Our handling cell moves small aluminium castings from the washer to the test bench with a robot that carries a light tool frame. We need a vacuum cup gripper with its own ejector, several of which will hang on each frame.

1. Volume: 3,000 a year. Unit cost: no more than €35, including bought parts, assembly and tooling spread over three years.
2. Payload at rest, at -60 kPa and with a safety factor of two: 0.75 kg lifted straight, 0.4 kg with the pick face upright.
3. The pick face is a machined flat at the bottom of a recess 30 mm across and 60 mm deep. Its height varies by 2 mm. It is dry, up to 80 °C, and leaks a little along the tool marks. The castings are not painted.
4. Room: 100 mm from the frame to the cup's lip, and 65 x 30 mm in plan. Mass: no more than 55 g.
5. The frame has four screw holes for M3 on a 12.5 mm circle, a 5 mm centring pin and a 2 mm dowel 6 mm from the centre. The holes lie at 45 degrees to the dowel's direction. The pins stand out 2.5 mm.
6. Supply: one 4 mm tube with filtered air at 0.4 to 0.6 MPa, 0.7 MPa at most. Air use: no more than 0.35 Nl/s at 0.45 MPa.
7. Suction at 0.45 MPa: -84 kPa with the cup blocked, and at least 0.3 Nl/s with it open.
8. No electrics. The casting must be released when the air is switched off. The exhaust must not blow into the recess.
9. Two M5 ports into the vacuum side, for our switch and a later blow-off line, plugged on delivery.
10. The cup, and whatever can clog, must be replaceable with hand tools while the gripper stays on the frame. The cup must not stay behind on a casting.

**Design reasoning**

## What the cup has to hold

With the safety factor, 0.75 kg asks for 0.75 x 9.81 x 2 = 14.7 N, and 0.4 kg sideways for 7.8 N. I size the structure for 18 N along the cup's axis and 8.5 N across it. A stuck casting can pull harder for a moment, with an estimated 22 N, or 0.084 MPa x 380 mm² = 31.9 N if the whole lip counts, before the lip lets go.

At -60 kPa, 14.7 N needs 245 mm², a circle of 17.7 mm. A 22 mm lip covers 380 mm² and could give 22.8 N, so it still carries the load if part of the bell's area does not count. Sideways, 22.8 N of grip needs a friction coefficient of 0.34, and 15 N needs 0.52. That depends on the casting's face and must be tested.

## Getting into the recess and staying under 100 mm

The head, at 33 mm long, cannot enter a 30 mm recess. So a slim stem carries the cup down, and the ejector lies across it in the head.

| Choice | Option | At the brief's limits | Result |
|---|---|---|---|
| Ejector's direction | in line above the stem | 60 mm reach + 36.6 mm cartridge in its cap + 5 mm for an M5 side inlet = 102 mm, without walls | over 100 mm |
| | across the stem | 87.7 mm high, 56.3 mm wide | chosen |
| Height variation | sprung stem | a sliding seal, a spring and more mass | not needed |
| | deep cup on a rigid stem | lip gives 2.8 mm, 2 mm needed | chosen |
| Cup size | 18 mm lip | 15.3 N even if the whole lip counts | no margin |
| | 22 mm lip | 22.8 N on the same count | chosen |
| Nozzles | bored into the head | cannot be taken out for cleaning | loses |
| | cartridge | draws out through the exhaust end | chosen |

The exhaust leaves sideways, about 80 mm above the lip, and not into the recess.

## Deep vacuum and free flow from one air supply

A single stage has to choose between a wide mixing throat for leaky faces and a narrow one for depth. Two stages in series give both. The first goes deep. The second adds flow while the vacuum is shallow, and two rubber flaps shut its ports when the first stage pulls deeper.

The drive throat is 0.6 mm. At 0.45 MPa it chokes at 0.0404 x 0.551 MPa x 0.283 mm² / √293 K = 0.37 g/s, or 0.29 Nl/s. The jet widens to 0.95 mm, enters a 1.4 mm second nozzle and then a 1.8 mm exit nozzle. I estimate -84 kPa blocked and 0.33 Nl/s open; both need a bench test.

The cartridge cannot be one moulding, because the rooms between the nozzles are wider than the throats on either side and would trap their cores. So there are three: drive nozzle, second nozzle and body. They plug into each other and so line up.

At 0.7 MPa the air pushes on the 4.2 mm inlet seat with 9.7 N. This thrust presses all three pieces onto their shoulders and onto a cone in the holding cap. The snaps and the drive nozzle's press fit only have to draw the cartridge out.

## A small head with six threaded faces

The head is a cross: 9 x 12 mm arms for the cartridge, a boss above for the frame and one below for the stem.

- **Material.** The air fitting's seat is a ring from 6.4 to 7.4 mm, 10.8 mm². Tightened to 1.5 N m, the M5 stud pulls about 1.5 / (0.2 x 0.005) = 1,500 N, so the seat sees 139 MPa. A polyamide head would yield; 6061-T6, good for about 240 MPa, does not.
- **Upper boss.** It leaves 4.55 mm of metal over the 5.9 mm bore, and 1.55 mm under the centring pin's hole. The M3 holes have 4.5 mm of full thread and pass beside the bore. Their drilled ends come within 0.46 mm of it, the thinnest wall between vacuum and outside.
- **Lower boss.** The G1/8 hole ends 0.6 mm below the bore. Both sides carry the same vacuum, so a leak there does no harm.
- **Frame screws.** 8.5 N at the lip, 87.7 mm from the frame, makes 745 N mm. Tilting over the boss's flat, that is about 32 N for each of the two far screws.

## Stem and cup joint

The stem's weakest section is its threaded stud, about 8.6 mm at the root with a 5 mm bore. 8.5 N x 68 mm = 580 N mm on 55 mm³ gives 11 MPa.

The cup's neck stretches from 5.5 mm over a 5.8 mm spigot and drops behind an 8.7 mm barb, which catches 1.45 mm a side. A hard band round the neck keeps it from opening.

The spigot is slim for the sake of that catch. At 7.1 mm it would leave 0.8 mm a side, and I estimate a pull-off force of 33 N without vacuum, and 22 N for a soft cup at the wide end of its tolerances. That last figure is close to the force at which the lip leaves a stuck casting, and well short of the 31.9 N that the whole lip could pull. At 5.8 mm the barb's shelf grows from 19.9 to 33.0 mm², and the rubber is squeezed harder as it passes. So the force should grow at least with the area, to 22 x 33.0 / 19.9 = 36.5 N for the soft cup and about 55 N for a usual one. These are estimates, and the joint needs a pull test with soft cups. The deep catch also makes the cup harder to push on and pull off.

The slim spigot still carries the side load: 8.5 N x 13.2 mm = 112 N mm on 14.8 mm³ gives 7.6 MPa, far below the alloy's 240 MPa.

## Pieces, and what €35 decides

The cost aim decides two things. The head is cut from an extruded section, which brings its scallops and side flats without milling. The nozzles are moulded instead of turned one by one.

| Piece | Material | Process | What it asks of the shape |
|---|---|---|---|
| Head | 6061-T6, anodised | sawn from extruded section, milled, drilled, tapped | scallops run straight along the stem |
| Holding cap | 6061-T6, anodised | turned, slot milled | round, bored from both ends |
| Cartridge body, second nozzle | PA6 | injection moulded, two core slides | bores widen toward each slide |
| Drive nozzle | PA6 | injection moulded, spigot turned | one pin forms throat and cone |
| Flap valve | TPE | injection moulded | flaps lie as moulded |
| Stem, cup fitting | 6061-T6, anodised | turned, flats milled | stem keeps the 14 mm bar size |
| Cup | silicone | compression moulded | parts at the lip's outer edge |
| Band | PA6 | injection moulded | plain ring |

Silicone stays soft at 80 °C, and the castings are not painted, so traces of it do no harm.

Bought parts are the push-in fitting, two M5 plugs, the O-rings, a G1/8 sealing washer and a 5 mm gauze disc. The disc sits in the cup fitting and keeps coarse chips out of the nozzles.

## One tube, and the order of assembly

The only line is the 4 mm tube, which enters at the end of the head opposite the exhaust.

1. Pull the flap valve onto the second nozzle, snap the body over both and press in the drive nozzle.
2. Add both O-rings and snap the cartridge into its cap.
3. Slide it into the head and screw the cap down to 0.3 N m.
4. Screw in the air fitting and plugs, then the stem on its washer.
5. Snap the gauze into the cup fitting, add its O-ring and screw it into the stem.
6. Put the band on the cup, wet the hole with alcohol and push the cup home.

For service, a screwdriver in the cap's slot is meant to bring out the whole cartridge. The cup is meant to pull off by hand, which must be tried with the firmest cups.

## Check against the brief

| Need | Verdict |
|---|---|
| 1. €35 at 3,000 a year | not costed; extruded section, moulded nozzles and bar-size stem serve it, but parts, assembly and tooling over 9,000 pieces must be priced before release |
| 2. 0.75 kg and 0.4 kg | to be tested; area suffices, sideways grip depends on friction and on how far the casting's centre of mass lies from the lip |
| 3. Recess 60 mm deep, 30 mm across | depth met: 65.4 mm below the head with the lip pressed in 2.8 mm; lip 22 mm relaxed, its spread under load to be tested |
| 3. Height variation 2 mm | 2.8 mm intended, to be tested |
| 3. Leak along the tool marks | not shown: the leak must be measured on a casting, and -60 kPa held against it at 0.4 MPa supply |
| 3. 80 °C face | met: silicone at the lip; the polyamide band and nitrile ring behind it also stand 80 °C |
| 4. Room | met for the gripper: 87.7 mm high of 100, 56.3 x 22 mm in plan of 65 x 30; the tube's bend comes on top and stays open: 8.7 mm is left, and 4 mm tube needs a radius of about 10 mm or more, so it takes an elbow fitting or more room from you |
| 4. 55 g | 45 g estimated, to be weighed |
| 5. Frame | met; pin holes are 3 mm deep |
| 6. 4 mm tube, 0.7 MPa | met; the fitting is rated 10 bar |
| 6. Air use | met by calculation: 0.29 Nl/s of 0.35 |
| 7. -84 kPa, 0.3 Nl/s | to be tested; the estimated depth has no margin, and if it falls short the nozzle throats must change |
| 8. No electrics, release, exhaust | no electrics and exhaust met; release to be tested: air returns through the exhaust, but a light casting may cling to the silicone |
| 9. Two M5 ports | met |
| 10. Service | cartridge drawn to come out with its cap, but the press fit's grip after creep is to be tried, and needs a snap if it slips; changing the cup on so deep a barb to be tried, and so is picking out the gauze behind it |
| 10. Cup stays on | to be tested: a soft cup holds an estimated 36.5 N against up to 31.9 N |

Weak spots that stay open, with what I ask of your cell:

- Losing the air drops the casting, so the cell's stop circuit must keep the air on. That does not help when the supply fails or the tube comes off, so the cell also needs a fence that stops a falling or flung casting, with a gate that stays locked until the castings are set down.
- The payload is a rating at rest. At 5 m/s² upward, 0.75 kg becomes 0.5 kg, so please tell me the robot's acceleration.
- The vacuum falls to an estimated -81 kPa at 0.6 MPa.
- One chip blocks the 0.6 mm throat, so the head, stem and nozzles are washed before assembly.

The model that follows does not show your cell's fence, which has to be sized for a casting flung at the robot's top speed. The fence, the pull test and the open points in the table hold up the release. Please lift no castings with this gripper until soft cups have passed the pull test and the gate's lock works.

design.py (build123d, millimetres) builds the pieces and their assembly, and ends with product, the parts list, where each made piece names the folder of its shop programs. Its other words: bodies: what moves as one, the first standing still; joins: how the copies of a body hold; joints: a tree, each at 0 in the pose drawn; flexible: thin and springy; stops: copies that meet at the end of a range; order: each copy with the way it comes from, and how far; show: about six seconds of the product at work; stands: false if it is held, hung or bolted down; mounted: what a wall, door or bench holds; bends: pressed aside as the other moves; limbs: a latch, tab or flap that bends as part of its piece; carries: the load of its use; yearly: how many are made in a year; spec: the ratings, loads, sizes and flows of such a product; tools: tool points with their payload.

FILE: design.py
"""Single-cup vacuum gripper with a two-stage ejector cartridge in its head."""
import math

from build123d import *


# Threads: major diameter, pitch, tap drill
G18_D, G18_PITCH, G18_DRILL = 9.728, 0.907, 8.8  # G1/8, ISO 228
M7_D, M7_PITCH, M7_DRILL = 7, 0.5, 6.5  # M7 x 0.5
M5_D, M5_PITCH, M5_DRILL = 5, 0.8, 4.2
M3_D, M3_PITCH, M3_DRILL = 3, 0.5, 2.5
DRILL_POINT = 118
CORE_DRAFT, ROOT_R = 0.5, 0.2  # moulded bores and inside corners
LEAD_IN = 0.15  # countersink of a tapped mouth, beyond the major radius
TAP_LEAD, TAP_ROOM = 2, 1.5  # pitches: a bottoming tap's taper beyond the full thread, and drilled hole beyond its tip

# Head: an extruded section with a round boss cut on each end. x: ejector, y: spare ports, z: stem. Thread depths are of full thread
HEAD_L, HEAD_W = 33, 15
ARM_W, ARM_T, ARM_CORNER = 12, 9, 1
SCALLOP_END, SCALLOP_R, CREST_R = 11.3, 5, 1.5  # the hollow that leads to each arm, and its blend into the wide middle
CREST_ANGLE = math.acos((ARM_W / 2 + SCALLOP_R + CREST_R - HEAD_W / 2) / (SCALLOP_R + CREST_R))
CREST_X = SCALLOP_END - (SCALLOP_R + CREST_R) * math.sin(CREST_ANGLE)
ARM_EDGE, ARM_EDGE_FROM = 0.3, 6.5
BOSS_D, BOSS_FILLET, BOSS_EDGE = 17, 1, 0.3
TOP_BOSS, LOWER_BOSS = 7.5, 12  # their faces, from the ejector axis
CAP_THREAD_DEPTH = 3.5
BORE_D, BORE_DEPTH = 5.9, 23
SEAT_D, SEAT_LEAD = 4.2, 0.3  # H9; it runs on as the core of the M5 inlet
INLET_DEPTH = 4
STEM_THREAD_DEPTH = 5.3  # G1/8 for a short stud: the cartridge's bore lies right above it
VACUUM_PORT_D = 4
MOUNT_PCD, MOUNT_THREAD_DEPTH = 12.5, 4.5  # 4 x M3 for the tool frame
PILOT_D, DOWEL_D, DOWEL_X, PILOT_DEPTH, PILOT_LEAD = 5, 2, 6, 3, 0.3  # H7: a pin centres the head on the frame, and a dowel clocks it

# Holding cap. For it and the cartridge, z runs from the head's exhaust face toward the inlet
CAP_OUT, CAP_IN = 9, 3
CAP_FLANGE_D, CAP_FLANGE_T, CAP_FLANGE_EDGE = 9, 1.5, 0.2
CAP_WAIST_D = 7
CAP_RING_D, CAP_RING_T, CAP_RING_EDGE = 8, 2, 0.6
CAP_SLOT_W, CAP_SLOT_DEPTH = 1.6, 1.2
CAP_RELIEF_D, CAP_RELIEF_W, CAP_THREAD_EDGE = 6.2, 1.1, 0.35
CAP_SOCKET_LEAD, CAP_THROAT_D = 0.3, 4.4  # a cone leads from the socket into the throat, and takes the cartridge's thrust
EXHAUST_D, CAP_LEDGE = 5.3, -6.7  # the cartridge's fingers catch on the floor of the exhaust, where tweezers free them

# Cartridge body with the exit nozzle
CARTRIDGE_D, BODY_END, BODY_SEAM = 5, -2, 17
RIB_D, RIB_W, RIB_ROOT_D, RIB_COUNT = 5.04, 1.1, 3.8, 3
RING_LAND_D, RING_LAND_W = 5.7, 1  # a land on each side backs the O-ring and pilots in the bore
EXIT_RING_Z, EXIT_GROOVE_D, EXIT_GROOVE_W = 6.5, 4.15, 1.6
VALVE_ROOM_D, VALVE_ROOM_Z, MOUTH_D, MOUTH_LEAD = 3.8, 8, 4.3, 0.5
PORT_D, SECOND_PORT_Z, FIRST_PORT_Z = 1.8, 10.5, 18.8
EXIT_MOUTH_D, EXIT_THROAT_D, EXIT_END_D = 3, 1.8, 2.5
EXIT_THROAT_FROM, EXIT_THROAT_TO = 7, 2.2

# Its two snaps, each on a pair of springy arms: fingers with barbs for the cap (2 % strain), latches with windows for the second nozzle (1.5 %)
CATCH, CATCH_LAND, CATCH_RAMP, CATCH_PLAY = 0.35, 0.1, 0.7, 0.1
FINGER_D, FINGER_GAP, FINGER_W, FINGER_TIP_D = 4.3, 2.8, 2.2, 4.1
FINGER_END = CAP_LEDGE - CATCH_PLAY - CATCH_LAND - CATCH_RAMP
LATCH_GAP, LATCH_T, LATCH_W, LATCH_PAD = 4, 0.55, 2.4, 1.5
LATCH_END, LATCH_LEAD = 22, 0.25
WINDOW_Z, WINDOW_W, WINDOW_H = 21.2, 1.2, 1.2

# Second nozzle: its tube runs on past the flaps, stops them and keeps them out of the jet
SECOND_END, SECOND_TIP, SECOND_TUBE_D, SECOND_TIP_D = 22.1, 8.5, 2.4, 2.3
TAPER_FROM = 11.5  # from here on, tube and flaps grow thinner and make room for the lift
SECOND_PLUG_D, SECOND_PLUG_Z, SOCKET_LEAD = 3.84, 15, 0.15
SECOND_FLATS, LUG_W = 3.9, 0.8  # the latches slide along the flats, which turn the flaps to their ports
BEAD_GROOVE_D, RIDGE_D, RIDGE_Z, RIDGE_LAND, RIDGE_RAMP = 2.3, 2.7, 13.8, 0.2, 0.6
DRIVE_SOCKET_D, DRIVE_SOCKET_Z, FIRST_ROOM_Z = 2.6, 19.4, 17.7
SECOND_MOUTH_D, SECOND_THROAT_D, SECOND_THROAT_Z = 2, 1.4, 16.9

# Flap valve, about 50 Shore A. Its ring has the size of the bore, so the flaps lie as moulded;
# the bead inside it seals between the stages, squeezed 17 % in a groove filled to 85 %
VALVE_RING_T, BEAD_BORE, BEAD_Z, BEAD_W, BEAD_CREST = 0.5, 2, 14.4, 0.5, 0.2
FLAP_ROOT, FLAP_TIP, FLAP_W, FLAP_TIP_T = 13.6, 8.8, 2.6, 0.3
FLAP_CORNER, FLAP_LEAD, FLAP_LEAD_L = 0.8, 0.1, 0.35  # round, bevelled tips ride into the bore and over the ports
KEY_W, KEY_TIP_W, KEY_H, KEY_PLAY = 1.2, 0.6, 0.6, 0.1  # two wedges find their notches in the second nozzle

SPIGOT_D, SPIGOT_Z, SPIGOT_L, SPIGOT_LEAD = 4, 22.6, 5, 0.3
INLET_RING_Z, INLET_GROOVE_D, INLET_GROOVE_W = 24.4, 2.6, 1.3
DRIVE_PLUG_D, DRIVE_PLUG_Z = 2.68, 19.5
NOSE_TIP_D, NOSE_TIP = 1.7, 18.5
FEED_D, FEED_ANGLE = 1.5, 60
THROAT_D, THROAT_L, JET_D, JET_ANGLE = 0.6, 0.3, 0.95, 20  # one polished core pin forms the throat and the cone

# Stem, from its upper shoulder
STEM_D, STEM_L, STEM_EDGE = 14, 48, 0.4
STEM_FLATS, STEM_FLAT_FROM, STEM_FLAT_W = 12, 4.5, 7
STEM_STUD_L, THREAD_EDGE, STEM_BORE_D = 6.5, 0.6, 5
SOCKET_THREAD_DEPTH, SOCKET_DRILL_DEPTH = 8.5, 10.5
RECESS_D, RECESS_DEPTH = 12.2, 0.8  # for the cup fitting's O-ring
WASHER_BORE, WASHER_D, WASHER_T = 10, 14, 1.5  # sealing washer for G1/8

# Cup fitting, from the face that bears on the stem
COLLAR_D, COLLAR_H, COLLAR_EDGE, COLLAR_FLATS = 15, 5.5, 0.4, 13
NIPPLE_L, NIPPLE_RELIEF_D, NIPPLE_THREAD_Z = 6.4, 8.4, 1.7  # G1/8 stud
RING_SEAT_H = 0.6  # a plain land that holds the O-ring on centre
NECK_D, NECK_L = 5.8, 4.7  # longer than the cup's hole, so that the rubber clears the barb and drops behind it
BARB_D, BARB_L, BARB_TIP_D, BARB_LEAD = 8.7, 1.8, 5.6, 1.6
FITTING_BORE_D, MESH_LIP_D, MESH_LEAD = 4, 4.6, 0.3
MESH_SEAT_D, MESH_SEAT_W, MESH_SEAT_DEPTH = 5.1, 0.7, 1.4  # the groove behind the lip
MESH_D, MESH_T, MESH_OPENING, MESH_PITCH, MESH_ROWS = 5, 0.5, 0.6, 0.8, 5

# Cup and band, from the cup's top
CUP_H, LIP_D, LIP_H, LIP_T = 13.2, 22, 0.7, 0.6
CUP_BEAD_D, CUP_BEAD_H, CUP_BEAD_R = 15.5, 2, 0.7
CUP_NECK_D, CUP_KNEE, CUP_KNEE_R = 15.1, 7.5, 3
BAND_D, BAND_H = 15.2, 2.2
BAND_BORE = 13.6
CUP_HOLE_D, CUP_HOLE_L, CUP_MOUTH_D, CUP_HOLE_LEAD = 5.5, 4.5, BARB_D, 1.5  # as moulded: the mouth takes the barb, and the spigot stretches the hole
CUP_DISH_D, CUP_DISH = 13.6, 0.5  # only the rim meets the collar: it gives while the cup is pushed home, and springs back
CUP_ROOM_D, CUP_ROOM_CORNER, CUP_ROOM_KNEE, CUP_ROOM_R = 9, 0.3, 7.2, 4  # the thick wall under the band keeps the neck from rolling in
CUP_TRAVEL = 2.8  # how far the lip gives along the stem

# Push-in fitting for 4 mm tube, from its seat
TUBE_D = 4
PUSH_NECK_D, PUSH_NECK_H = 7.4, 1.8
PUSH_HEX, PUSH_CORNERS, PUSH_HEX_TOP = 9, 10, 8.8
PUSH_D, PUSH_TOP, GUIDE_TOP, PUSH_EDGE = 8.5, 12, 12.6, 0.2
BUTTON_D, BUTTON_T, BUTTON_R, BUTTON_TRAVEL = 8.4, 1.1, 0.5, 0.6
PUSH_ORIFICE, TUBE_STOP, PUSH_ROOM_D, PUSH_PLAY = 2.5, 2, 6.6, 0.1
PUSH_RECESS_D, PUSH_UNDERCUT_D = 6.4, 4.2  # the O-ring lies in the thread's undercut, and leaves the neck a seat 0.5 wide
TUBE_BORE = TUBE_D + PUSH_PLAY
SEAL_Z, SEAL_LIP_D, SEAL_OUTER_D, SEAL_MOUTH_D, SEAL_LIP_T, SEAL_HOLLOW = 5, 3.7, 6.8, 4.4, 0.45, 1
BACKING_Z, BACKING_FLOOR = 7, 0.3
GRAB_Z, GRAB_T, GRAB_BITE_D, GRAB_DROOP, GRAB_TEETH, GRAB_SLIT = 8.4, 0.15, 3.8, 0.5, 8, 0.3
SLEEVE_D, SLEEVE_TIP, SLEEVE_NOSE, SLEEVE_BARB_D, SLEEVE_CATCH = 5.2, 8.2, 0.8, 5.8, 10.8

# Plugs of the two spare M5 vacuum ports, and the stud with its captive O-ring that they share with the fitting
PLUG_D, PLUG_H, PLUG_EDGE, PLUG_KEY, PLUG_KEY_DEPTH = 8, 2.6, 0.8, 2.5, 2.4
STUD_L, PLUG_RECESS_D, STUD_RECESS_DEPTH = 3.5, 7, 0.62

# O-rings: bore, cord
EXIT_RING, INLET_RING, PORT_RING, CUP_RING = (4, 1.2), (2.5, 1), (4.8, 0.8), (9.5, 1)

# How far each screwed piece has turned when it is tight
STEM_TURN, COLLAR_TURN, CAP_TURN, PUSH_TURN, PLUG_TURN = -49, -40, -55, 24, -8

UP = (Align.CENTER, Align.CENTER, Align.MIN)
DOWN = (Align.CENTER, Align.CENTER, Align.MAX)


def point_depth(d, angle=DRILL_POINT):
    """Length of a drill's or countersink's cone."""
    return d / 2 / math.tan(math.radians(angle / 2))


def drafted(d, length):
    """A cored bore's diameter that much nearer its mouth."""
    return d + 2 * length * math.tan(math.radians(CORE_DRAFT))


def half_section(outline):
    """The sketch that a round piece is revolved from: corners (diameter, z), or (diameter, z, radius) where rounded."""
    with BuildSketch(Plane.XZ) as section:
        corners = [(p[0] / 2, p[1]) for p in outline]
        area = sum(a[0] * b[1] - b[0] * a[1] for a, b in zip(corners, corners[1:] + corners[:1]))
        Polygon(*(corners if area > 0 else corners[::-1]), align=None)
        for d, z, radius in (p for p in outline if len(p) == 3):
            fillet(section.vertices().sort_by_distance((d / 2, z, 0))[0], radius)
    return section.sketch


def tap_depth(full, pitch):
    """How deep the tap's tip goes for that depth of full thread."""
    return full + TAP_LEAD * pitch


def core_depth(full, pitch):
    """How deep the hole under it is drilled."""
    return tap_depth(full, pitch) + TAP_ROOM * pitch


def tapped_hole(plane, d, depth, drill=None, drill_depth=None, angle=180):
    """Section of a countersunk, tapped hole that goes in against the plane's normal, and its axis."""
    outline = [(0, 0), (d + 2 * LEAD_IN, 0), (d, -LEAD_IN), (d, -depth)]
    if drill:
        outline += [(drill, -depth), (drill, -drill_depth), (0, -drill_depth - point_depth(drill, angle))]
    else:
        outline += [(0, -depth)]
    return plane.location * half_section(outline), Axis(plane.origin, plane.z_dir)


def pin_hole(plane, d):
    """The same for a reamed hole that locates the head."""
    outline = [(0, 0), (d + 2 * PILOT_LEAD, 0), (d, -PILOT_LEAD), (d, -PILOT_DEPTH), (0, -PILOT_DEPTH)]
    return plane.location * half_section(outline), Axis(plane.origin, plane.z_dir)


def crest_end(offset=0):
    """Where the blend runs into the scallop, or that far out from there."""
    return CREST_X + (CREST_R + offset) * math.sin(CREST_ANGLE), HEAD_W / 2 - CREST_R + (CREST_R + offset) * math.cos(CREST_ANGLE)


def head_section():
    """The extruded section: a wide middle, and a scallop down to each arm."""
    with BuildSketch() as section:
        with BuildLine():
            Line((0, HEAD_W / 2), (CREST_X, HEAD_W / 2))
            RadiusArc((CREST_X, HEAD_W / 2), crest_end(), CREST_R)
            RadiusArc(crest_end(), (SCALLOP_END, ARM_W / 2), -SCALLOP_R)
            FilletPolyline((SCALLOP_END, ARM_W / 2), (HEAD_L / 2, ARM_W / 2), (HEAD_L / 2, 0), radius=ARM_CORNER)
            Polyline((HEAD_L / 2, 0), (0, 0), (0, HEAD_W / 2))
        make_face()
        mirror(about=Plane.YZ)
        mirror(about=Plane.XZ)
    return section.sketch


def mount_holes():
    return [(p.position.X, p.position.Y) for p in PolarLocations(MOUNT_PCD / 2, 4, 45).local_locations]


def make_head():
    section = head_section()
    root = BOSS_D + 2 * BOSS_FILLET + 0.2
    bosses = half_section([
        (0, TOP_BOSS), (BOSS_D - 2 * BOSS_EDGE, TOP_BOSS), (BOSS_D, TOP_BOSS - BOSS_EDGE), (BOSS_D, ARM_T / 2, BOSS_FILLET), (root, ARM_T / 2),
        (root, -ARM_T / 2), (BOSS_D, -ARM_T / 2, BOSS_FILLET), (BOSS_D, BOSS_EDGE - LOWER_BOSS), (BOSS_D - 2 * BOSS_EDGE, -LOWER_BOSS), (0, -LOWER_BOSS)])
    exhaust = Plane((-HEAD_L / 2, 0, 0), z_dir=(-1, 0, 0))
    cap_core, ring_lead = core_depth(CAP_THREAD_DEPTH, M7_PITCH), (M7_DRILL - BORE_D) / 2
    bore = exhaust.location * half_section([
        (0, 0), (M7_DRILL, 0), (M7_DRILL, -cap_core), (BORE_D, -cap_core - ring_lead), (BORE_D, -BORE_DEPTH),
        (SEAT_D + 2 * SEAT_LEAD, -BORE_DEPTH), (SEAT_D, -BORE_DEPTH - SEAT_LEAD), (SEAT_D, -HEAD_L), (0, -HEAD_L)])
    holes = [
        tapped_hole(exhaust, M7_D, tap_depth(CAP_THREAD_DEPTH, M7_PITCH)),
        tapped_hole(Plane((HEAD_L / 2, 0, 0), z_dir=(1, 0, 0)), M5_D, tap_depth(INLET_DEPTH, M5_PITCH)),
        *(tapped_hole(Plane((0, side * HEAD_W / 2, 0), z_dir=(0, side, 0)), M5_D, HEAD_W / 2) for side in (1, -1)),
        tapped_hole(Plane((0, 0, -LOWER_BOSS), z_dir=(0, 0, -1)), G18_D, tap_depth(STEM_THREAD_DEPTH, G18_PITCH), G18_DRILL, core_depth(STEM_THREAD_DEPTH, G18_PITCH)),
        *(tapped_hole(Plane((x, y, TOP_BOSS)), M3_D, tap_depth(MOUNT_THREAD_DEPTH, M3_PITCH), M3_DRILL, core_depth(MOUNT_THREAD_DEPTH, M3_PITCH), DRILL_POINT)
          for x, y in mount_holes()),
        pin_hole(Plane((0, 0, TOP_BOSS)), PILOT_D),
        pin_hole(Plane((DOWEL_X, 0, TOP_BOSS)), DOWEL_D)]
    with BuildPart() as head:
        extrude(section, amount=ARM_T / 2, both=True)
        chamfer(head.faces().filter_by(Axis.Z).edges(), ARM_EDGE)
        Box(2 * ARM_EDGE_FROM, HEAD_W, ARM_T)
        revolve(bosses)
        with BuildSketch(Plane.YZ) as flats:  # the section leaves two flats on each boss
            with Locations((0, (TOP_BOSS - LOWER_BOSS) / 2)):
                Rectangle(HEAD_W, TOP_BOSS + LOWER_BOSS)
            chamfer(flats.vertices(), BOSS_EDGE)
        extrude(amount=HEAD_L, both=True, mode=Mode.INTERSECT)
        revolve(bore, Axis.X, mode=Mode.SUBTRACT)
        Cylinder(VACUUM_PORT_D / 2, LOWER_BOSS, align=DOWN, mode=Mode.SUBTRACT)
        for hole, axis in holes:
            revolve(hole, axis, mode=Mode.SUBTRACT)
    return head.part


def seat_cone(d):
    """The 45 degree cone on which the cartridge sits in the cap, from that diameter in to the throat."""
    return [(d, BODY_END + (d - CAP_THROAT_D) / 2), (CAP_THROAT_D, BODY_END)]


def make_holding_cap():
    flange_face = CAP_FLANGE_D - 2 * CAP_FLANGE_EDGE
    section = half_section([
        (EXHAUST_D, -CAP_OUT), (CAP_RING_D - 2 * CAP_RING_EDGE, -CAP_OUT), (CAP_RING_D, CAP_RING_EDGE - CAP_OUT), (CAP_RING_D, CAP_RING_T - CAP_OUT),
        (CAP_WAIST_D, CAP_RING_T - CAP_OUT), (CAP_WAIST_D, -CAP_FLANGE_T),
        (flange_face, -CAP_FLANGE_T), (CAP_FLANGE_D, CAP_FLANGE_EDGE - CAP_FLANGE_T), (CAP_FLANGE_D, -CAP_FLANGE_EDGE), (flange_face, 0),
        (CAP_RELIEF_D, 0), (CAP_RELIEF_D, CAP_RELIEF_W), (M7_D, CAP_RELIEF_W), (M7_D, CAP_IN - CAP_THREAD_EDGE), (M7_D - 2 * CAP_THREAD_EDGE, CAP_IN),
        (CARTRIDGE_D + 2 * CAP_SOCKET_LEAD, CAP_IN), (CARTRIDGE_D, CAP_IN - CAP_SOCKET_LEAD), *seat_cone(CARTRIDGE_D),
        (CAP_THROAT_D, CAP_LEDGE), (EXHAUST_D, CAP_LEDGE)])
    with BuildPart() as cap:
        revolve(section)
        with Locations((0, 0, -CAP_OUT)):
            Box(CAP_FLANGE_D, CAP_SLOT_W, CAP_SLOT_DEPTH, align=UP, mode=Mode.SUBTRACT)  # for a screwdriver
    return cap.part


def both_sides(plane, outline):
    """A sketch on that upright plane, from one half of its outline: corners (width, z) from one end to the other."""
    with BuildSketch(plane) as section:
        corners = [(w / 2, z) for w, z in sorted(outline, key=lambda corner: corner[1])]
        Polygon(*corners, *((-u, z) for u, z in reversed(corners)), align=None)
    return section.sketch


def body_bore():
    """From the seam to the exhaust: valve room, mouth, mixing throat, diffuser."""
    return [(MOUTH_D, BODY_SEAM), (VALVE_ROOM_D, BODY_SEAM - MOUTH_LEAD), (VALVE_ROOM_D, FLAP_ROOT),
            (drafted(VALVE_ROOM_D, VALVE_ROOM_Z - FLAP_ROOT), VALVE_ROOM_Z, ROOT_R), (EXIT_MOUTH_D, VALVE_ROOM_Z),
            (drafted(EXIT_THROAT_D, EXIT_THROAT_FROM - EXIT_THROAT_TO), EXIT_THROAT_FROM), (EXIT_THROAT_D, EXIT_THROAT_TO), (EXIT_END_D, BODY_END)]


def finger_gap():
    """The room between the fingers, through which the exhaust blows."""
    return both_sides(Plane.XZ, [(drafted(FINGER_GAP, BODY_END - FINGER_END), FINGER_END), (FINGER_GAP, BODY_END)])


def latch_gap():
    """The room between the latches; their bevelled tips lead the flaps in, and climb the lugs."""
    tip, bevel = drafted(LATCH_GAP, LATCH_END - BODY_SEAM), LATCH_END - 2 * LATCH_LEAD
    return both_sides(Plane.YZ, [(LATCH_GAP, BODY_SEAM), (tip, bevel), (tip + 2 * LATCH_LEAD, LATCH_END)])


def make_cartridge_body():
    groove_from, groove_to = EXIT_RING_Z - EXIT_GROOVE_W / 2, EXIT_RING_Z + EXIT_GROOVE_W / 2
    outside = seat_cone(RIB_D)[::-1]
    for k in range(RIB_COUNT):
        z = BODY_END + (2 * k + 1) * RIB_W
        outside += [(RIB_D, z), (RIB_ROOT_D, z, ROOT_R), (RIB_ROOT_D, z + RIB_W, ROOT_R), (RIB_D if k < RIB_COUNT - 1 else RING_LAND_D, z + RIB_W)]
    outside += [(RING_LAND_D, groove_from), (EXIT_GROOVE_D, groove_from, ROOT_R), (EXIT_GROOVE_D, groove_to, ROOT_R), (RING_LAND_D, groove_to),
                (RING_LAND_D, groove_to + RING_LAND_W), (CARTRIDGE_D, groove_to + RING_LAND_W + MOUTH_LEAD), (CARTRIDGE_D, BODY_SEAM)]
    section = half_section(outside + body_bore())
    ledge, crest = CAP_LEDGE - CATCH_PLAY, CAP_THROAT_D + 2 * CATCH
    barbs = half_section([(0, BODY_END), (FINGER_D, BODY_END), (FINGER_D, ledge), (crest, ledge), (crest, ledge - CATCH_LAND), (FINGER_TIP_D, FINGER_END), (0, FINGER_END)])
    between_fingers, between_latches = finger_gap(), latch_gap()
    with BuildPart() as body:
        revolve(barbs)
        Box(2 * CARTRIDGE_D, FINGER_W, 2 * CAP_OUT, mode=Mode.INTERSECT)
        extrude(between_fingers, FINGER_W, both=True, mode=Mode.SUBTRACT)
        revolve(section)
        with BuildSketch(Plane.XY.offset(BODY_SEAM - LATCH_PAD)):
            with GridLocations(0, LATCH_GAP + LATCH_T, 1, 2):
                Rectangle(LATCH_W, LATCH_T)
        extrude(amount=LATCH_END - BODY_SEAM + LATCH_PAD)
        extrude(between_latches, LATCH_W, both=True, mode=Mode.SUBTRACT)
        with Locations((0, 0, WINDOW_Z)):
            Box(WINDOW_W, 2 * CARTRIDGE_D, WINDOW_H, align=DOWN, mode=Mode.SUBTRACT)
        with Locations((0, 0, SECOND_PORT_Z)):
            Cylinder(PORT_D / 2, 2 * CARTRIDGE_D, rotation=(90, 0, 0), mode=Mode.SUBTRACT)
    return body.part


def second_bore():
    """From the inlet end to the tip: socket, first suction room, mouth, mixing throat."""
    return [(DRIVE_SOCKET_D + 2 * SOCKET_LEAD, SECOND_END), (DRIVE_SOCKET_D, SECOND_END - SOCKET_LEAD), (DRIVE_SOCKET_D, DRIVE_SOCKET_Z),
            (drafted(DRIVE_SOCKET_D, FIRST_ROOM_Z - DRIVE_SOCKET_Z), FIRST_ROOM_Z, ROOT_R), (SECOND_MOUTH_D, FIRST_ROOM_Z),
            (SECOND_THROAT_D, SECOND_THROAT_Z), (drafted(SECOND_THROAT_D, SECOND_THROAT_Z - SECOND_TIP), SECOND_TIP)]


def wedge(play=0):
    """Outline of the valve's keys, or of their notches."""
    return both_sides(Plane.YZ, [(KEY_W + 2 * play, SECOND_PLUG_Z), (KEY_TIP_W + 2 * play, SECOND_PLUG_Z + KEY_H + play)])


def make_second_nozzle():
    section = half_section([
        (SECOND_TIP_D - 2 * SOCKET_LEAD, SECOND_TIP), (SECOND_TIP_D, SECOND_TIP + 2 * SOCKET_LEAD), (SECOND_TUBE_D, TAPER_FROM),
        (SECOND_TUBE_D, RIDGE_Z - RIDGE_LAND - RIDGE_RAMP), (RIDGE_D, RIDGE_Z - RIDGE_LAND), (RIDGE_D, RIDGE_Z), (BEAD_GROOVE_D, RIDGE_Z), (BEAD_GROOVE_D, SECOND_PLUG_Z, ROOT_R),
        (SECOND_PLUG_D - 2 * SOCKET_LEAD, SECOND_PLUG_Z), (SECOND_PLUG_D, SECOND_PLUG_Z + SOCKET_LEAD),
        (SECOND_PLUG_D, BODY_SEAM), (CARTRIDGE_D, BODY_SEAM), (CARTRIDGE_D, SECOND_END), *second_bore()])
    ledge, crest = WINDOW_Z - CATCH_PLAY, LATCH_GAP + 2 * CATCH
    lugs = both_sides(Plane.YZ, [(SECOND_FLATS, ledge - CATCH_LAND - CATCH_RAMP), (crest, ledge - CATCH_LAND), (crest, ledge)])
    notch, notch_floor = wedge(KEY_PLAY), VALVE_ROOM_D / 2 - VALVE_RING_T - 2 * KEY_PLAY
    with BuildPart() as nozzle:
        extrude(lugs, LUG_W / 2, both=True)
        Box(CARTRIDGE_D, SECOND_FLATS, 2 * SECOND_END, mode=Mode.SUBTRACT)
        with BuildPart():
            revolve(section)
            Box(2 * CARTRIDGE_D, SECOND_FLATS, 4 * SECOND_END, mode=Mode.INTERSECT)
        with Locations((0, 0, FIRST_PORT_Z)):  # the first ports lie between the latches
            Cylinder(PORT_D / 2, 2 * CARTRIDGE_D, rotation=(0, 90, 0), mode=Mode.SUBTRACT)
        for side in (1, -1):
            extrude(Pos(side * notch_floor, 0, 0) * notch, CARTRIDGE_D, dir=(side, 0, 0), mode=Mode.SUBTRACT)
    return nozzle.part


def valve_inside():
    """From the back of the ring, over the bead, to where the flaps taper."""
    bore = VALVE_ROOM_D - 2 * VALVE_RING_T
    return [(bore, SECOND_PLUG_Z), (bore, BEAD_Z + BEAD_W / 2), (BEAD_BORE, BEAD_Z + BEAD_CREST / 2), (BEAD_BORE, BEAD_Z - BEAD_CREST / 2),
            (bore, BEAD_Z - BEAD_W / 2), (bore, TAPER_FROM)]


def make_flap_valve():
    bore, keys = VALVE_ROOM_D - 2 * VALVE_RING_T, wedge()
    sleeve = half_section([
        (bore, SECOND_PLUG_Z + KEY_H), *valve_inside()[1:], (VALVE_ROOM_D - 2 * FLAP_TIP_T, FLAP_TIP),
        (VALVE_ROOM_D - 2 * FLAP_LEAD, FLAP_TIP), (VALVE_ROOM_D, FLAP_TIP + FLAP_LEAD_L), (VALVE_ROOM_D, SECOND_PLUG_Z + KEY_H)])
    with BuildPart() as valve:
        with BuildSketch(Plane.XZ) as flaps:  # two flaps, each over a second port; the tapering bore bends them in a little
            with Locations((0, FLAP_TIP)):
                Rectangle(FLAP_W, FLAP_ROOT - FLAP_TIP, align=(Align.CENTER, Align.MIN))
            fillet(flaps.vertices().group_by(Axis.Y)[0], FLAP_CORNER)
            with Locations((0, FLAP_ROOT)):
                Rectangle(CARTRIDGE_D, SECOND_PLUG_Z - FLAP_ROOT, align=(Align.CENTER, Align.MIN))
        extrude(amount=CARTRIDGE_D / 2, both=True)
        extrude(keys, CARTRIDGE_D / 2, both=True)
        revolve(sleeve, mode=Mode.INTERSECT)
    return valve.part


def drive_bore():
    """From the inlet to the tip: feed, converging cone, throat, and the cone in which the jet widens."""
    end, throat = SPIGOT_Z + SPIGOT_L, NOSE_TIP + point_depth(JET_D - THROAT_D, JET_ANGLE)
    feed = throat + THROAT_L + point_depth(FEED_D - THROAT_D, FEED_ANGLE)
    return [(drafted(FEED_D, end - feed), end), (FEED_D, feed), (THROAT_D, throat + THROAT_L), (THROAT_D, throat), (JET_D, NOSE_TIP)]


def drive_nose():
    """From the tip to the back of the flange; the cone leads the plug into the second nozzle."""
    return [(NOSE_TIP_D, NOSE_TIP), (DRIVE_PLUG_D, DRIVE_PLUG_Z), (DRIVE_PLUG_D, SECOND_END), (CARTRIDGE_D, SECOND_END), (CARTRIDGE_D, SPIGOT_Z)]


def make_drive_nozzle():
    end = SPIGOT_Z + SPIGOT_L
    groove_from, groove_to = INLET_RING_Z - INLET_GROOVE_W / 2, INLET_RING_Z + INLET_GROOVE_W / 2
    section = half_section([
        *drive_nose(), (SPIGOT_D, SPIGOT_Z), (SPIGOT_D, groove_from), (INLET_GROOVE_D, groove_from), (INLET_GROOVE_D, groove_to), (SPIGOT_D, groove_to),
        (SPIGOT_D, end - SPIGOT_LEAD), (SPIGOT_D - 2 * SPIGOT_LEAD, end), *drive_bore()])
    with BuildPart() as nozzle:
        revolve(section)
    return nozzle.part


def make_stem():
    end = -STEM_L
    section = half_section([
        (STEM_BORE_D, STEM_STUD_L), (G18_D - 2 * THREAD_EDGE, STEM_STUD_L), (G18_D, STEM_STUD_L - THREAD_EDGE), (G18_D, 0),
        (STEM_D - 2 * STEM_EDGE, 0), (STEM_D, -STEM_EDGE), (STEM_D, end + STEM_EDGE), (STEM_D - 2 * STEM_EDGE, end),
        (RECESS_D, end), (RECESS_D, end + RECESS_DEPTH), (G18_D + 2 * LEAD_IN, end + RECESS_DEPTH), (G18_D, end + RECESS_DEPTH + LEAD_IN),
        (G18_D, end + SOCKET_THREAD_DEPTH), (G18_DRILL, end + SOCKET_THREAD_DEPTH), (G18_DRILL, end + SOCKET_DRILL_DEPTH),
        (STEM_BORE_D, end + SOCKET_DRILL_DEPTH + point_depth(G18_DRILL - STEM_BORE_D))])
    with BuildPart() as stem:
        revolve(section)
        with BuildSketch(Plane.XY.offset(-STEM_FLAT_FROM)):  # spanner flats
            Circle(STEM_D)
            Rectangle(STEM_FLATS, STEM_D, mode=Mode.SUBTRACT)
        extrude(amount=-STEM_FLAT_W, mode=Mode.SUBTRACT)
    return stem.part


def make_cup_fitting():
    barb, end = -COLLAR_H - NECK_L, -COLLAR_H - NECK_L - BARB_L
    seat = end + MESH_SEAT_DEPTH
    section = half_section([
        (FITTING_BORE_D, NIPPLE_L), (G18_D - 2 * THREAD_EDGE, NIPPLE_L), (G18_D, NIPPLE_L - THREAD_EDGE), (G18_D, NIPPLE_THREAD_Z),
        (NIPPLE_RELIEF_D, NIPPLE_THREAD_Z), (NIPPLE_RELIEF_D, RING_SEAT_H), (G18_D, RING_SEAT_H), (G18_D, 0), (COLLAR_D - 2 * COLLAR_EDGE, 0), (COLLAR_D, -COLLAR_EDGE),
        (COLLAR_D, COLLAR_EDGE - COLLAR_H), (COLLAR_D - 2 * COLLAR_EDGE, -COLLAR_H), (NECK_D, -COLLAR_H), (NECK_D, barb),
        (BARB_D, barb), (BARB_D, end + BARB_LEAD), (BARB_TIP_D, end), (MESH_LIP_D + 2 * MESH_LEAD, end), (MESH_LIP_D, end + MESH_LEAD),
        (MESH_LIP_D, seat - MESH_SEAT_W), (MESH_SEAT_D, seat - MESH_SEAT_W), (MESH_SEAT_D, seat), (FITTING_BORE_D, seat)])
    with BuildPart() as fitting:
        revolve(section)
        Box(COLLAR_FLATS, 2 * COLLAR_D, 4 * COLLAR_D, mode=Mode.INTERSECT)  # spanner flats
    return fitting.part


def cup_inside():
    """From the hole's mouth to the lip: the hole for the spigot, the room for its barb, the bell."""
    return [(CUP_HOLE_D, -CUP_DISH - CUP_HOLE_LEAD), (CUP_HOLE_D, -CUP_HOLE_L),
            (CUP_ROOM_D, -CUP_HOLE_L, CUP_ROOM_CORNER), (CUP_ROOM_D, -CUP_ROOM_KNEE, CUP_ROOM_R), (LIP_D - 2 * LIP_T, -CUP_H)]


def make_cup():
    section = half_section([
        (CUP_DISH_D, 0), (CUP_DISH_D - 2 * CUP_DISH, -CUP_DISH), (CUP_MOUTH_D, -CUP_DISH), *cup_inside(),
        (LIP_D, -CUP_H, LIP_T / 2), (LIP_D, LIP_H - CUP_H, LIP_T), (CUP_NECK_D, -CUP_KNEE, CUP_KNEE_R), (CUP_NECK_D, -CUP_BEAD_H - BAND_H),
        (BAND_BORE, -CUP_BEAD_H - BAND_H), (BAND_BORE, -CUP_BEAD_H), (CUP_BEAD_D, -CUP_BEAD_H, CUP_BEAD_R / 2), (CUP_BEAD_D, 0, CUP_BEAD_R)])
    with BuildPart() as cup:
        revolve(section)
    return cup.part


def make_band():
    """Keeps the cup's neck from stretching off the barb."""
    with BuildPart() as band:
        Cylinder(BAND_D / 2, BAND_H, align=DOWN)
        Hole(BAND_BORE / 2)
    return band.part


def make_stem_washer():
    with BuildPart() as washer:
        Cylinder(WASHER_D / 2, WASHER_T, align=DOWN)
        Hole(WASHER_BORE / 2)
    return washer.part


def make_mesh_filter():
    openings = [p for p in GridLocations(MESH_PITCH, MESH_PITCH, MESH_ROWS, MESH_ROWS).local_locations if p.position.length < FITTING_BORE_D / 2]
    with BuildPart() as mesh:
        with BuildSketch():
            Circle(MESH_D / 2)
            with Locations(*openings):
                Rectangle(MESH_OPENING, MESH_OPENING, mode=Mode.SUBTRACT)
        extrude(amount=-MESH_T)
    return mesh.part


def make_o_ring(bore, cord):
    with BuildPart() as ring:
        Torus((bore + cord) / 2, cord / 2)
    return ring.part


def stud():
    """The M5 stud of plug and fitting, from its tip to the seat."""
    return [(M5_D - M5_PITCH, -STUD_L), (M5_D, M5_PITCH / 2 - STUD_L), (M5_D, 0)]


def ring_recess(inner_d, outer_d):
    """The room for their captive O-ring."""
    return [(inner_d, STUD_RECESS_DEPTH), (outer_d, STUD_RECESS_DEPTH), (outer_d, 0)]


def make_port_plug():
    section = half_section([(0, -STUD_L), *stud(), *ring_recess(M5_D, PLUG_RECESS_D), (PLUG_D, 0), (PLUG_D, PLUG_H, PLUG_EDGE), (0, PLUG_H)])
    with BuildPart() as plug:
        revolve(section)
        with BuildSketch(Plane.XY.offset(PLUG_H)):
            RegularPolygon(PLUG_KEY / 2, 6, major_radius=False)
        extrude(amount=-PLUG_KEY_DEPTH, mode=Mode.SUBTRACT)
    return plug.part


def make_push_in_body():
    bevel = (PUSH_CORNERS - PUSH_D) / 4
    section = half_section([
        (PUSH_ORIFICE, -STUD_L), *stud(), (PUSH_UNDERCUT_D, 0), *ring_recess(PUSH_UNDERCUT_D, PUSH_RECESS_D),
        (PUSH_NECK_D, 0), (PUSH_NECK_D, PUSH_NECK_H), (PUSH_D, PUSH_NECK_H), (PUSH_CORNERS, PUSH_NECK_H + bevel),
        (PUSH_CORNERS, PUSH_HEX_TOP - bevel), (PUSH_D, PUSH_HEX_TOP), (PUSH_D, PUSH_TOP, PUSH_EDGE), (PUSH_ROOM_D, PUSH_TOP), (PUSH_ROOM_D, SEAL_Z),
        (TUBE_BORE, SEAL_Z), (TUBE_BORE, TUBE_STOP), (PUSH_ORIFICE, TUBE_STOP)])
    with BuildPart() as body:
        revolve(section)
        with BuildSketch():
            RegularPolygon(PUSH_HEX / 2, 6, major_radius=False)
        extrude(amount=PUSH_TOP + 1, both=True, mode=Mode.INTERSECT)
    return body.part


def make_lip_seal():
    section = half_section([
        (SEAL_LIP_D, SEAL_Z), (SEAL_LIP_D + 2 * SEAL_LIP_T, SEAL_Z), ((SEAL_LIP_D + SEAL_OUTER_D) / 2, SEAL_Z + SEAL_HOLLOW), (SEAL_OUTER_D - 2 * SEAL_LIP_T, SEAL_Z),
        (SEAL_OUTER_D, SEAL_Z), (SEAL_OUTER_D, BACKING_Z), (SEAL_MOUTH_D, BACKING_Z)])
    with BuildPart() as seal:
        revolve(section)
    return seal.part


def make_backing_ring():
    section = half_section([
        (TUBE_BORE, BACKING_Z), (PUSH_ROOM_D, BACKING_Z), (PUSH_ROOM_D, GRAB_Z), (SLEEVE_BARB_D, GRAB_Z),
        (SLEEVE_BARB_D, BACKING_Z + BACKING_FLOOR), (TUBE_BORE, BACKING_Z + BACKING_FLOOR)])
    with BuildPart() as ring:
        revolve(section)
    return ring.part


def make_grab_ring():
    underside = [(GRAB_BITE_D, GRAB_Z - GRAB_DROOP), (SLEEVE_BARB_D, GRAB_Z), (PUSH_ROOM_D, GRAB_Z)]
    section = half_section(underside + [(d, z + GRAB_T) for d, z in reversed(underside)])
    with BuildPart() as ring:
        revolve(section)
        with BuildSketch(Plane.XY.offset(GRAB_Z)):
            with PolarLocations(0, GRAB_TEETH // 2):
                Rectangle(SLEEVE_BARB_D - PUSH_PLAY, GRAB_SLIT)
        extrude(amount=1, both=True, mode=Mode.SUBTRACT)
    return ring.part


def make_guide_collar():
    foot = GRAB_Z + GRAB_T
    section = half_section([
        (SLEEVE_BARB_D + PUSH_PLAY, foot), (PUSH_ROOM_D, foot), (PUSH_ROOM_D, PUSH_TOP), (BUTTON_D, PUSH_TOP), (BUTTON_D, GUIDE_TOP, PUSH_EDGE),
        (SLEEVE_D + PUSH_PLAY, GUIDE_TOP), (SLEEVE_D + PUSH_PLAY, SLEEVE_CATCH), (SLEEVE_BARB_D + PUSH_PLAY, SLEEVE_CATCH)])
    with BuildPart() as collar:
        revolve(section)
    return collar.part


def make_release_sleeve():
    """Its nose spreads the grab ring's teeth, which push it back out."""
    under = GUIDE_TOP + BUTTON_TRAVEL
    section = half_section([
        (TUBE_BORE, SLEEVE_TIP), (SEAL_MOUTH_D, SLEEVE_TIP), (SLEEVE_D, SLEEVE_TIP + SLEEVE_NOSE), (SLEEVE_D, SLEEVE_CATCH - SLEEVE_NOSE), (SLEEVE_BARB_D, SLEEVE_CATCH),
        (SLEEVE_D, SLEEVE_CATCH), (SLEEVE_D, under), (BUTTON_D, under), (BUTTON_D, under + BUTTON_T, BUTTON_R), (TUBE_BORE, under + BUTTON_T, PUSH_EDGE)])
    with BuildPart() as sleeve:
        revolve(section)
    return sleeve.part


AXIS_Z = LIP_D / 2
STEM_Y = -LOWER_BOSS - WASHER_T
FITTING_Y = STEM_Y - STEM_L
CUP_Y = FITTING_Y - COLLAR_H
MESH_Y = CUP_Y - NECK_L - BARB_L + MESH_SEAT_DEPTH
LIP_Y = CUP_Y - CUP_H
PORT_RING_LIFT = STUD_RECESS_DEPTH / 2


def on_stem(y, turn=0):
    return Location((0, y, AXIS_Z), (-90, 0, 0)) * Rot(0, 0, turn)


def on_ejector(z, turn=0):
    return Location((z - HEAD_L / 2, 0, AXIS_Z), (0, 90, 0)) * Rot(0, 0, turn)


def on_port(side):
    return Location((0, 0, AXIS_Z + side * HEAD_W / 2), (90 - 90 * side, 0, 0)) * Rot(0, 0, PLUG_TURN)

if __name__ == "__main__":
    port_plug, port_ring = make_port_plug(), make_o_ring(*PORT_RING)
    inlet = on_ejector(HEAD_L, PUSH_TURN)
    assembly = Compound(children=[
        on_stem(0) * make_head(),  # Head-1
        on_ejector(0, CAP_TURN) * make_holding_cap(),  # Holding cap-1
        on_ejector(0) * make_cartridge_body(),  # Cartridge body-1
        on_ejector(0) * make_second_nozzle(),  # Second nozzle-1
        on_ejector(0) * make_flap_valve(),  # Flap valve-1
        on_ejector(0) * make_drive_nozzle(),  # Drive nozzle-1
        on_ejector(EXIT_RING_Z) * make_o_ring(*EXIT_RING),  # Exit O-ring-1
        on_ejector(INLET_RING_Z) * make_o_ring(*INLET_RING),  # Inlet O-ring-1
        inlet * make_push_in_body(),  # Push-in body-1
        inlet * make_lip_seal(),  # Lip seal-1
        inlet * make_backing_ring(),  # Backing ring-1
        inlet * make_grab_ring(),  # Grab ring-1
        inlet * make_guide_collar(),  # Guide collar-1
        inlet * make_release_sleeve(),  # Release sleeve-1
        *[on_port(side) * port_plug for side in (1, -1)],  # Port plug
        *[seat * Pos(0, 0, PORT_RING_LIFT) * port_ring for seat in (on_port(1), on_port(-1), inlet)],  # Port O-ring
        on_stem(-LOWER_BOSS) * make_stem_washer(),  # Stem washer-1
        on_stem(STEM_Y, STEM_TURN) * make_stem(),  # Stem-1
        on_stem(FITTING_Y + RECESS_DEPTH / 2) * make_o_ring(*CUP_RING),  # Cup fitting O-ring-1
        on_stem(FITTING_Y, COLLAR_TURN) * make_cup_fitting(),  # Cup fitting-1
        on_stem(MESH_Y) * make_mesh_filter(),  # Mesh filter-1
        on_stem(CUP_Y) * make_cup(),  # Cup-1
        on_stem(CUP_Y - CUP_BEAD_H) * make_band(),  # Band-1
    ])


def thread(male, d, pitch, start, end):
    return {"male": male, "d": d, "pitch": pitch, "from": list(start), "to": list(end)}


def o_ring(size):
    return {"bought": f"ORING {size[0]:g}x{size[1]:g}", "material": "rubber NBR", "finish": "black rubber"}


def ejector_point(z, y=0):
    return [z - HEAD_L / 2, y, AXIS_Z]


PUSH_IN = "push-in pneumatic fitting M5, 4 mm tube, straight, 9 mm hexagon, 10 bar"
PUSH_IN_PARTS = ["Push-in body-1", "Lip seal-1", "Backing ring-1", "Grab ring-1", "Guide collar-1", "Release sleeve-1"]
M5_STUD = [thread(True, M5_D, M5_PITCH, (0, 0, 0), (0, 0, -STUD_L))]
CUP_FOLD = round(math.degrees(math.asin(CUP_TRAVEL / ((CUP_NECK_D + LIP_D) / 2))), 1)
FLAP_HINGE, FLAP_STROKE = (VALVE_ROOM_D - VALVE_RING_T) / 2, (VALVE_ROOM_D - SECOND_TIP_D) / 2 - FLAP_TIP_T
FLAP_LIFT = round(math.degrees(math.atan(FLAP_STROKE / (FLAP_ROOT - FLAP_TIP))), 1)
FLAPS = {"upper flap": 1, "lower flap": -1}

# No electrics. Air: fitting, drive nozzle, second nozzle, exit nozzle, cap.
# Suction: cup, mesh, cup fitting, stem, cross port, the room round the cartridge, first ports and (past the flaps) second ports.
product = {
    "name": "Vacuum cup ejector gripper",
    "yearly": 3000,
    "pieces": {
        "Head": {"folder": "head", "material": "aluminium 6061-T6", "finish": "#1d1f22 anodised", "threads": [
            thread(False, M7_D, M7_PITCH, (-HEAD_L / 2, 0, 0), (CAP_THREAD_DEPTH - HEAD_L / 2, 0, 0)),
            thread(False, G18_D, G18_PITCH, (0, 0, -LOWER_BOSS), (0, 0, STEM_THREAD_DEPTH - LOWER_BOSS))]},
        "Holding cap": {"folder": "holding_cap", "material": "aluminium 6061-T6", "finish": "#a82430 anodised", "threads": [
            thread(True, M7_D, M7_PITCH, (0, 0, CAP_RELIEF_W), (0, 0, CAP_IN))]},
        "Cartridge body": {"folder": "cartridge_body", "material": "PA6", "finish": "black plastic"},
        "Second nozzle": {"folder": "second_nozzle", "material": "PA6", "finish": "black plastic"},
        "Flap valve": {"folder": "flap_valve", "material": "TPE", "finish": "grey rubber"},
        "Drive nozzle": {"folder": "drive_nozzle", "material": "PA6", "finish": "black plastic"},
        "Stem": {"folder": "stem", "material": "aluminium 6061-T6", "finish": "#1d1f22 anodised", "threads": [
            thread(True, G18_D, G18_PITCH, (0, 0, WASHER_T), (0, 0, STEM_STUD_L)),
            thread(False, G18_D, G18_PITCH, (0, 0, RECESS_DEPTH - STEM_L), (0, 0, SOCKET_THREAD_DEPTH - STEM_L))]},
        "Cup fitting": {"folder": "cup_fitting", "material": "aluminium 6061-T6", "finish": "#1d1f22 anodised", "threads": [
            thread(True, G18_D, G18_PITCH, (0, 0, NIPPLE_THREAD_Z), (0, 0, NIPPLE_L))]},
        "Cup": {"folder": "cup", "material": "silicone", "finish": "#9c2620 rubber"},
        "Band": {"folder": "band", "material": "PA6", "finish": "#6684cc plastic"},
        "Exit O-ring": o_ring(EXIT_RING),
        "Inlet O-ring": o_ring(INLET_RING),
        "Port O-ring": o_ring(PORT_RING),
        "Cup fitting O-ring": o_ring(CUP_RING),
        "Stem washer": {"bought": "polyamide sealing washer G1/8, 10 x 14 x 1.5", "material": "PA6", "finish": "#d8483c plastic", "grams": 0.13},
        "Mesh filter": {"bought": "stainless gauze filter disc 5 x 0.5", "material": "stainless steel 304", "finish": "stainless steel", "grams": 0.05, "flexible": True},
        "Port plug": {"bought": "blanking plug M5, hexagon socket 2.5", "material": "steel", "finish": "blackened steel", "grams": 1.3, "threads": M5_STUD},
        "Push-in body": {"bought": PUSH_IN, "material": "brass", "finish": "nickel", "grams": 4.6, "threads": M5_STUD},
        "Lip seal": {"bought": PUSH_IN, "material": "rubber NBR", "finish": "black rubber", "grams": 0.05},
        "Backing ring": {"bought": PUSH_IN, "material": "acetal (POM)", "finish": "white plastic", "grams": 0.02},
        "Grab ring": {"bought": PUSH_IN, "material": "stainless spring steel 301", "finish": "stainless steel", "grams": 0.03, "flexible": True},
        "Guide collar": {"bought": PUSH_IN, "material": "brass", "finish": "nickel", "grams": 0.45},
        "Release sleeve": {"bought": PUSH_IN, "material": "acetal (POM)", "finish": "black plastic", "grams": 0.12},
    },
    "bodies": {"gripper": ["Head-1"], "release": ["Release sleeve-1"]},
    "joins": [
        ["Second nozzle-1", "Cartridge body-1", "snap"],
        ["Drive nozzle-1", "Second nozzle-1", "press"],
        ["Cartridge body-1", "Holding cap-1", "snap"],
        ["Flap valve-1", "Second nozzle-1", "snap"],
        ["Mesh filter-1", "Cup fitting-1", "snap"],
        ["Cup-1", "Cup fitting-1", "snap"],
        ["Band-1", "Cup-1", "snap"],
    ],
    "joints": [{"name": "tube release", "type": "slide", "on": "gripper", "moves": "release", "at": ejector_point(HEAD_L + GUIDE_TOP), "axis": [-1, 0, 0], "range": [0, BUTTON_TRAVEL]}],
    "stops": [{"joint": "tube release", "at": at, "between": ["Release sleeve-1", "Guide collar-1"]} for at in (0, BUTTON_TRAVEL)],
    "bends": [["Grab ring-1", "Release sleeve-1"]],
    "limbs": [
        {"name": "cup flexure", "of": "Cup-1", "box": [[-LIP_D, -LIP_D, -CUP_H - 1], [LIP_D, LIP_D, -CUP_KNEE]],
         "at": [-CUP_NECK_D / 2, CUP_Y - CUP_KNEE, AXIS_Z], "axis": [0, 0, 1], "range": [0, CUP_FOLD]},
        *({"name": name, "of": "Flap valve-1", "box": [[-FLAP_W, min(0, side * CARTRIDGE_D), FLAP_TIP - 1], [FLAP_W, max(0, side * CARTRIDGE_D), FLAP_ROOT]],
           "at": ejector_point(FLAP_ROOT, side * FLAP_HINGE), "axis": [0, 0, side], "range": [0, FLAP_LIFT]} for name, side in FLAPS.items()),
    ],
    # Rings and threads are greased, and the cup's hole is wetted with alcohol. Tight at 1.5 N m (G1/8 and M5) and 0.3 N m (cap).
    "order": [
        {"put": ["Head-1"]},
        {"group": "cartridge", "steps": [
            {"put": ["Second nozzle-1"]},
            {"put": ["Flap valve-1"], "from": [-1, 0, 0], "travel": 10},
            {"put": ["Cartridge body-1"], "from": [-1, 0, 0], "travel": 16},
            {"put": ["Drive nozzle-1"], "from": [1, 0, 0], "travel": 8},
            {"put": ["Inlet O-ring-1"], "from": [1, 0, 0], "travel": 6},
            {"put": ["Exit O-ring-1"], "from": [-1, 0, 0], "travel": 16},
            {"put": ["Holding cap-1"], "from": [-1, 0, 0], "travel": 12}]},
        {"put": ["@cartridge"], "from": [-1, 0, 0], "travel": 32},
        {"group": "air fitting", "steps": [{"put": PUSH_IN_PARTS}, {"put": ["Port O-ring-3"], "from": [-1, 0, 0], "travel": 6}]},
        {"put": ["@air fitting"], "from": [1, 0, 0], "travel": 10},
        {"group": "upper plug", "steps": [{"put": ["Port plug-1"]}, {"put": ["Port O-ring-1"], "from": [0, 0, -1], "travel": 6}]},
        {"put": ["@upper plug"], "from": [0, 0, 1], "travel": 10},
        {"group": "lower plug", "steps": [{"put": ["Port plug-2"]}, {"put": ["Port O-ring-2"], "from": [0, 0, 1], "travel": 6}]},
        {"put": ["@lower plug"], "from": [0, 0, -1], "travel": 10},
        {"group": "stem", "steps": [{"put": ["Stem-1"]}, {"put": ["Stem washer-1"], "from": [0, 1, 0], "travel": 10}]},
        {"put": ["@stem"], "from": [0, -1, 0], "travel": 12},
        {"group": "cup fitting", "steps": [
            {"put": ["Cup fitting-1"]},
            {"put": ["Mesh filter-1"], "from": [0, -1, 0], "travel": 5},
            {"put": ["Cup fitting O-ring-1"], "from": [0, 1, 0], "travel": 10}]},
        {"put": ["@cup fitting"], "from": [0, -1, 0], "travel": 12},
        {"group": "cup", "steps": [{"put": ["Cup-1"]}, {"put": ["Band-1"], "from": [0, 1, 0], "travel": 8}]},
        {"put": ["@cup"], "from": [0, -1, 0], "travel": 10},
    ],
    "show": [
        {"move": {"upper flap": FLAP_LIFT, "lower flap": FLAP_LIFT}, "seconds": 0.6},  # air on: both stages draw
        {"move": {"cup flexure": CUP_FOLD / 2}, "seconds": 1},  # the lip lands on the work
        {"move": {"cup flexure": CUP_FOLD, "upper flap": 0, "lower flap": 0}, "seconds": 1.2},  # the vacuum deepens and shuts the flaps
        {"move": {"cup flexure": 0}, "seconds": 1.6},  # air off: the cup springs back
        {"move": {"tube release": BUTTON_TRAVEL}, "seconds": 0.8},
        {"move": {"tube release": 0}, "seconds": 0.8},
    ],
    "tools": [{"on": "Cup-1", "at": [0, LIP_Y, AXIS_Z], "payload_kg": 0.75}],  # along the stem, at rest, at -60 kPa with a safety factor of 2; across it 0.4 kg
    "carries": [{"on": ["Cup-1"], "newtons": 15, "way": [0, -1, 0]}],
    "stands": False,
    "mounted": ["Head-1"],
    "spec": {
        "grams": 45,
        "size": [CAP_OUT + HEAD_L + GUIDE_TOP + BUTTON_TRAVEL + BUTTON_T, TOP_BOSS - LIP_Y, LIP_D],
        "mates": [["Head-1", f"PCD {MOUNT_PCD}"]],
        "loads": [{"on": "Cup fitting-1", "newtons": 18, "way": [0, -1, 0]}, {"on": "Cup fitting-1", "newtons": 8.5, "way": [1, 0, 0]}],
        "flows": [
            {"of": "air", "bar": 7, "in": ejector_point(HEAD_L + TUBE_STOP + 1), "out": ejector_point(1 - CAP_OUT + CAP_SLOT_DEPTH), "bore": THROAT_D},
            {"of": "air", "bar": -0.84, "in": [0, CUP_Y - CUP_KNEE, AXIS_Z], "out": ejector_point(1 - CAP_OUT + CAP_SLOT_DEPTH), "bore": 0.4},
        ],
    },
}
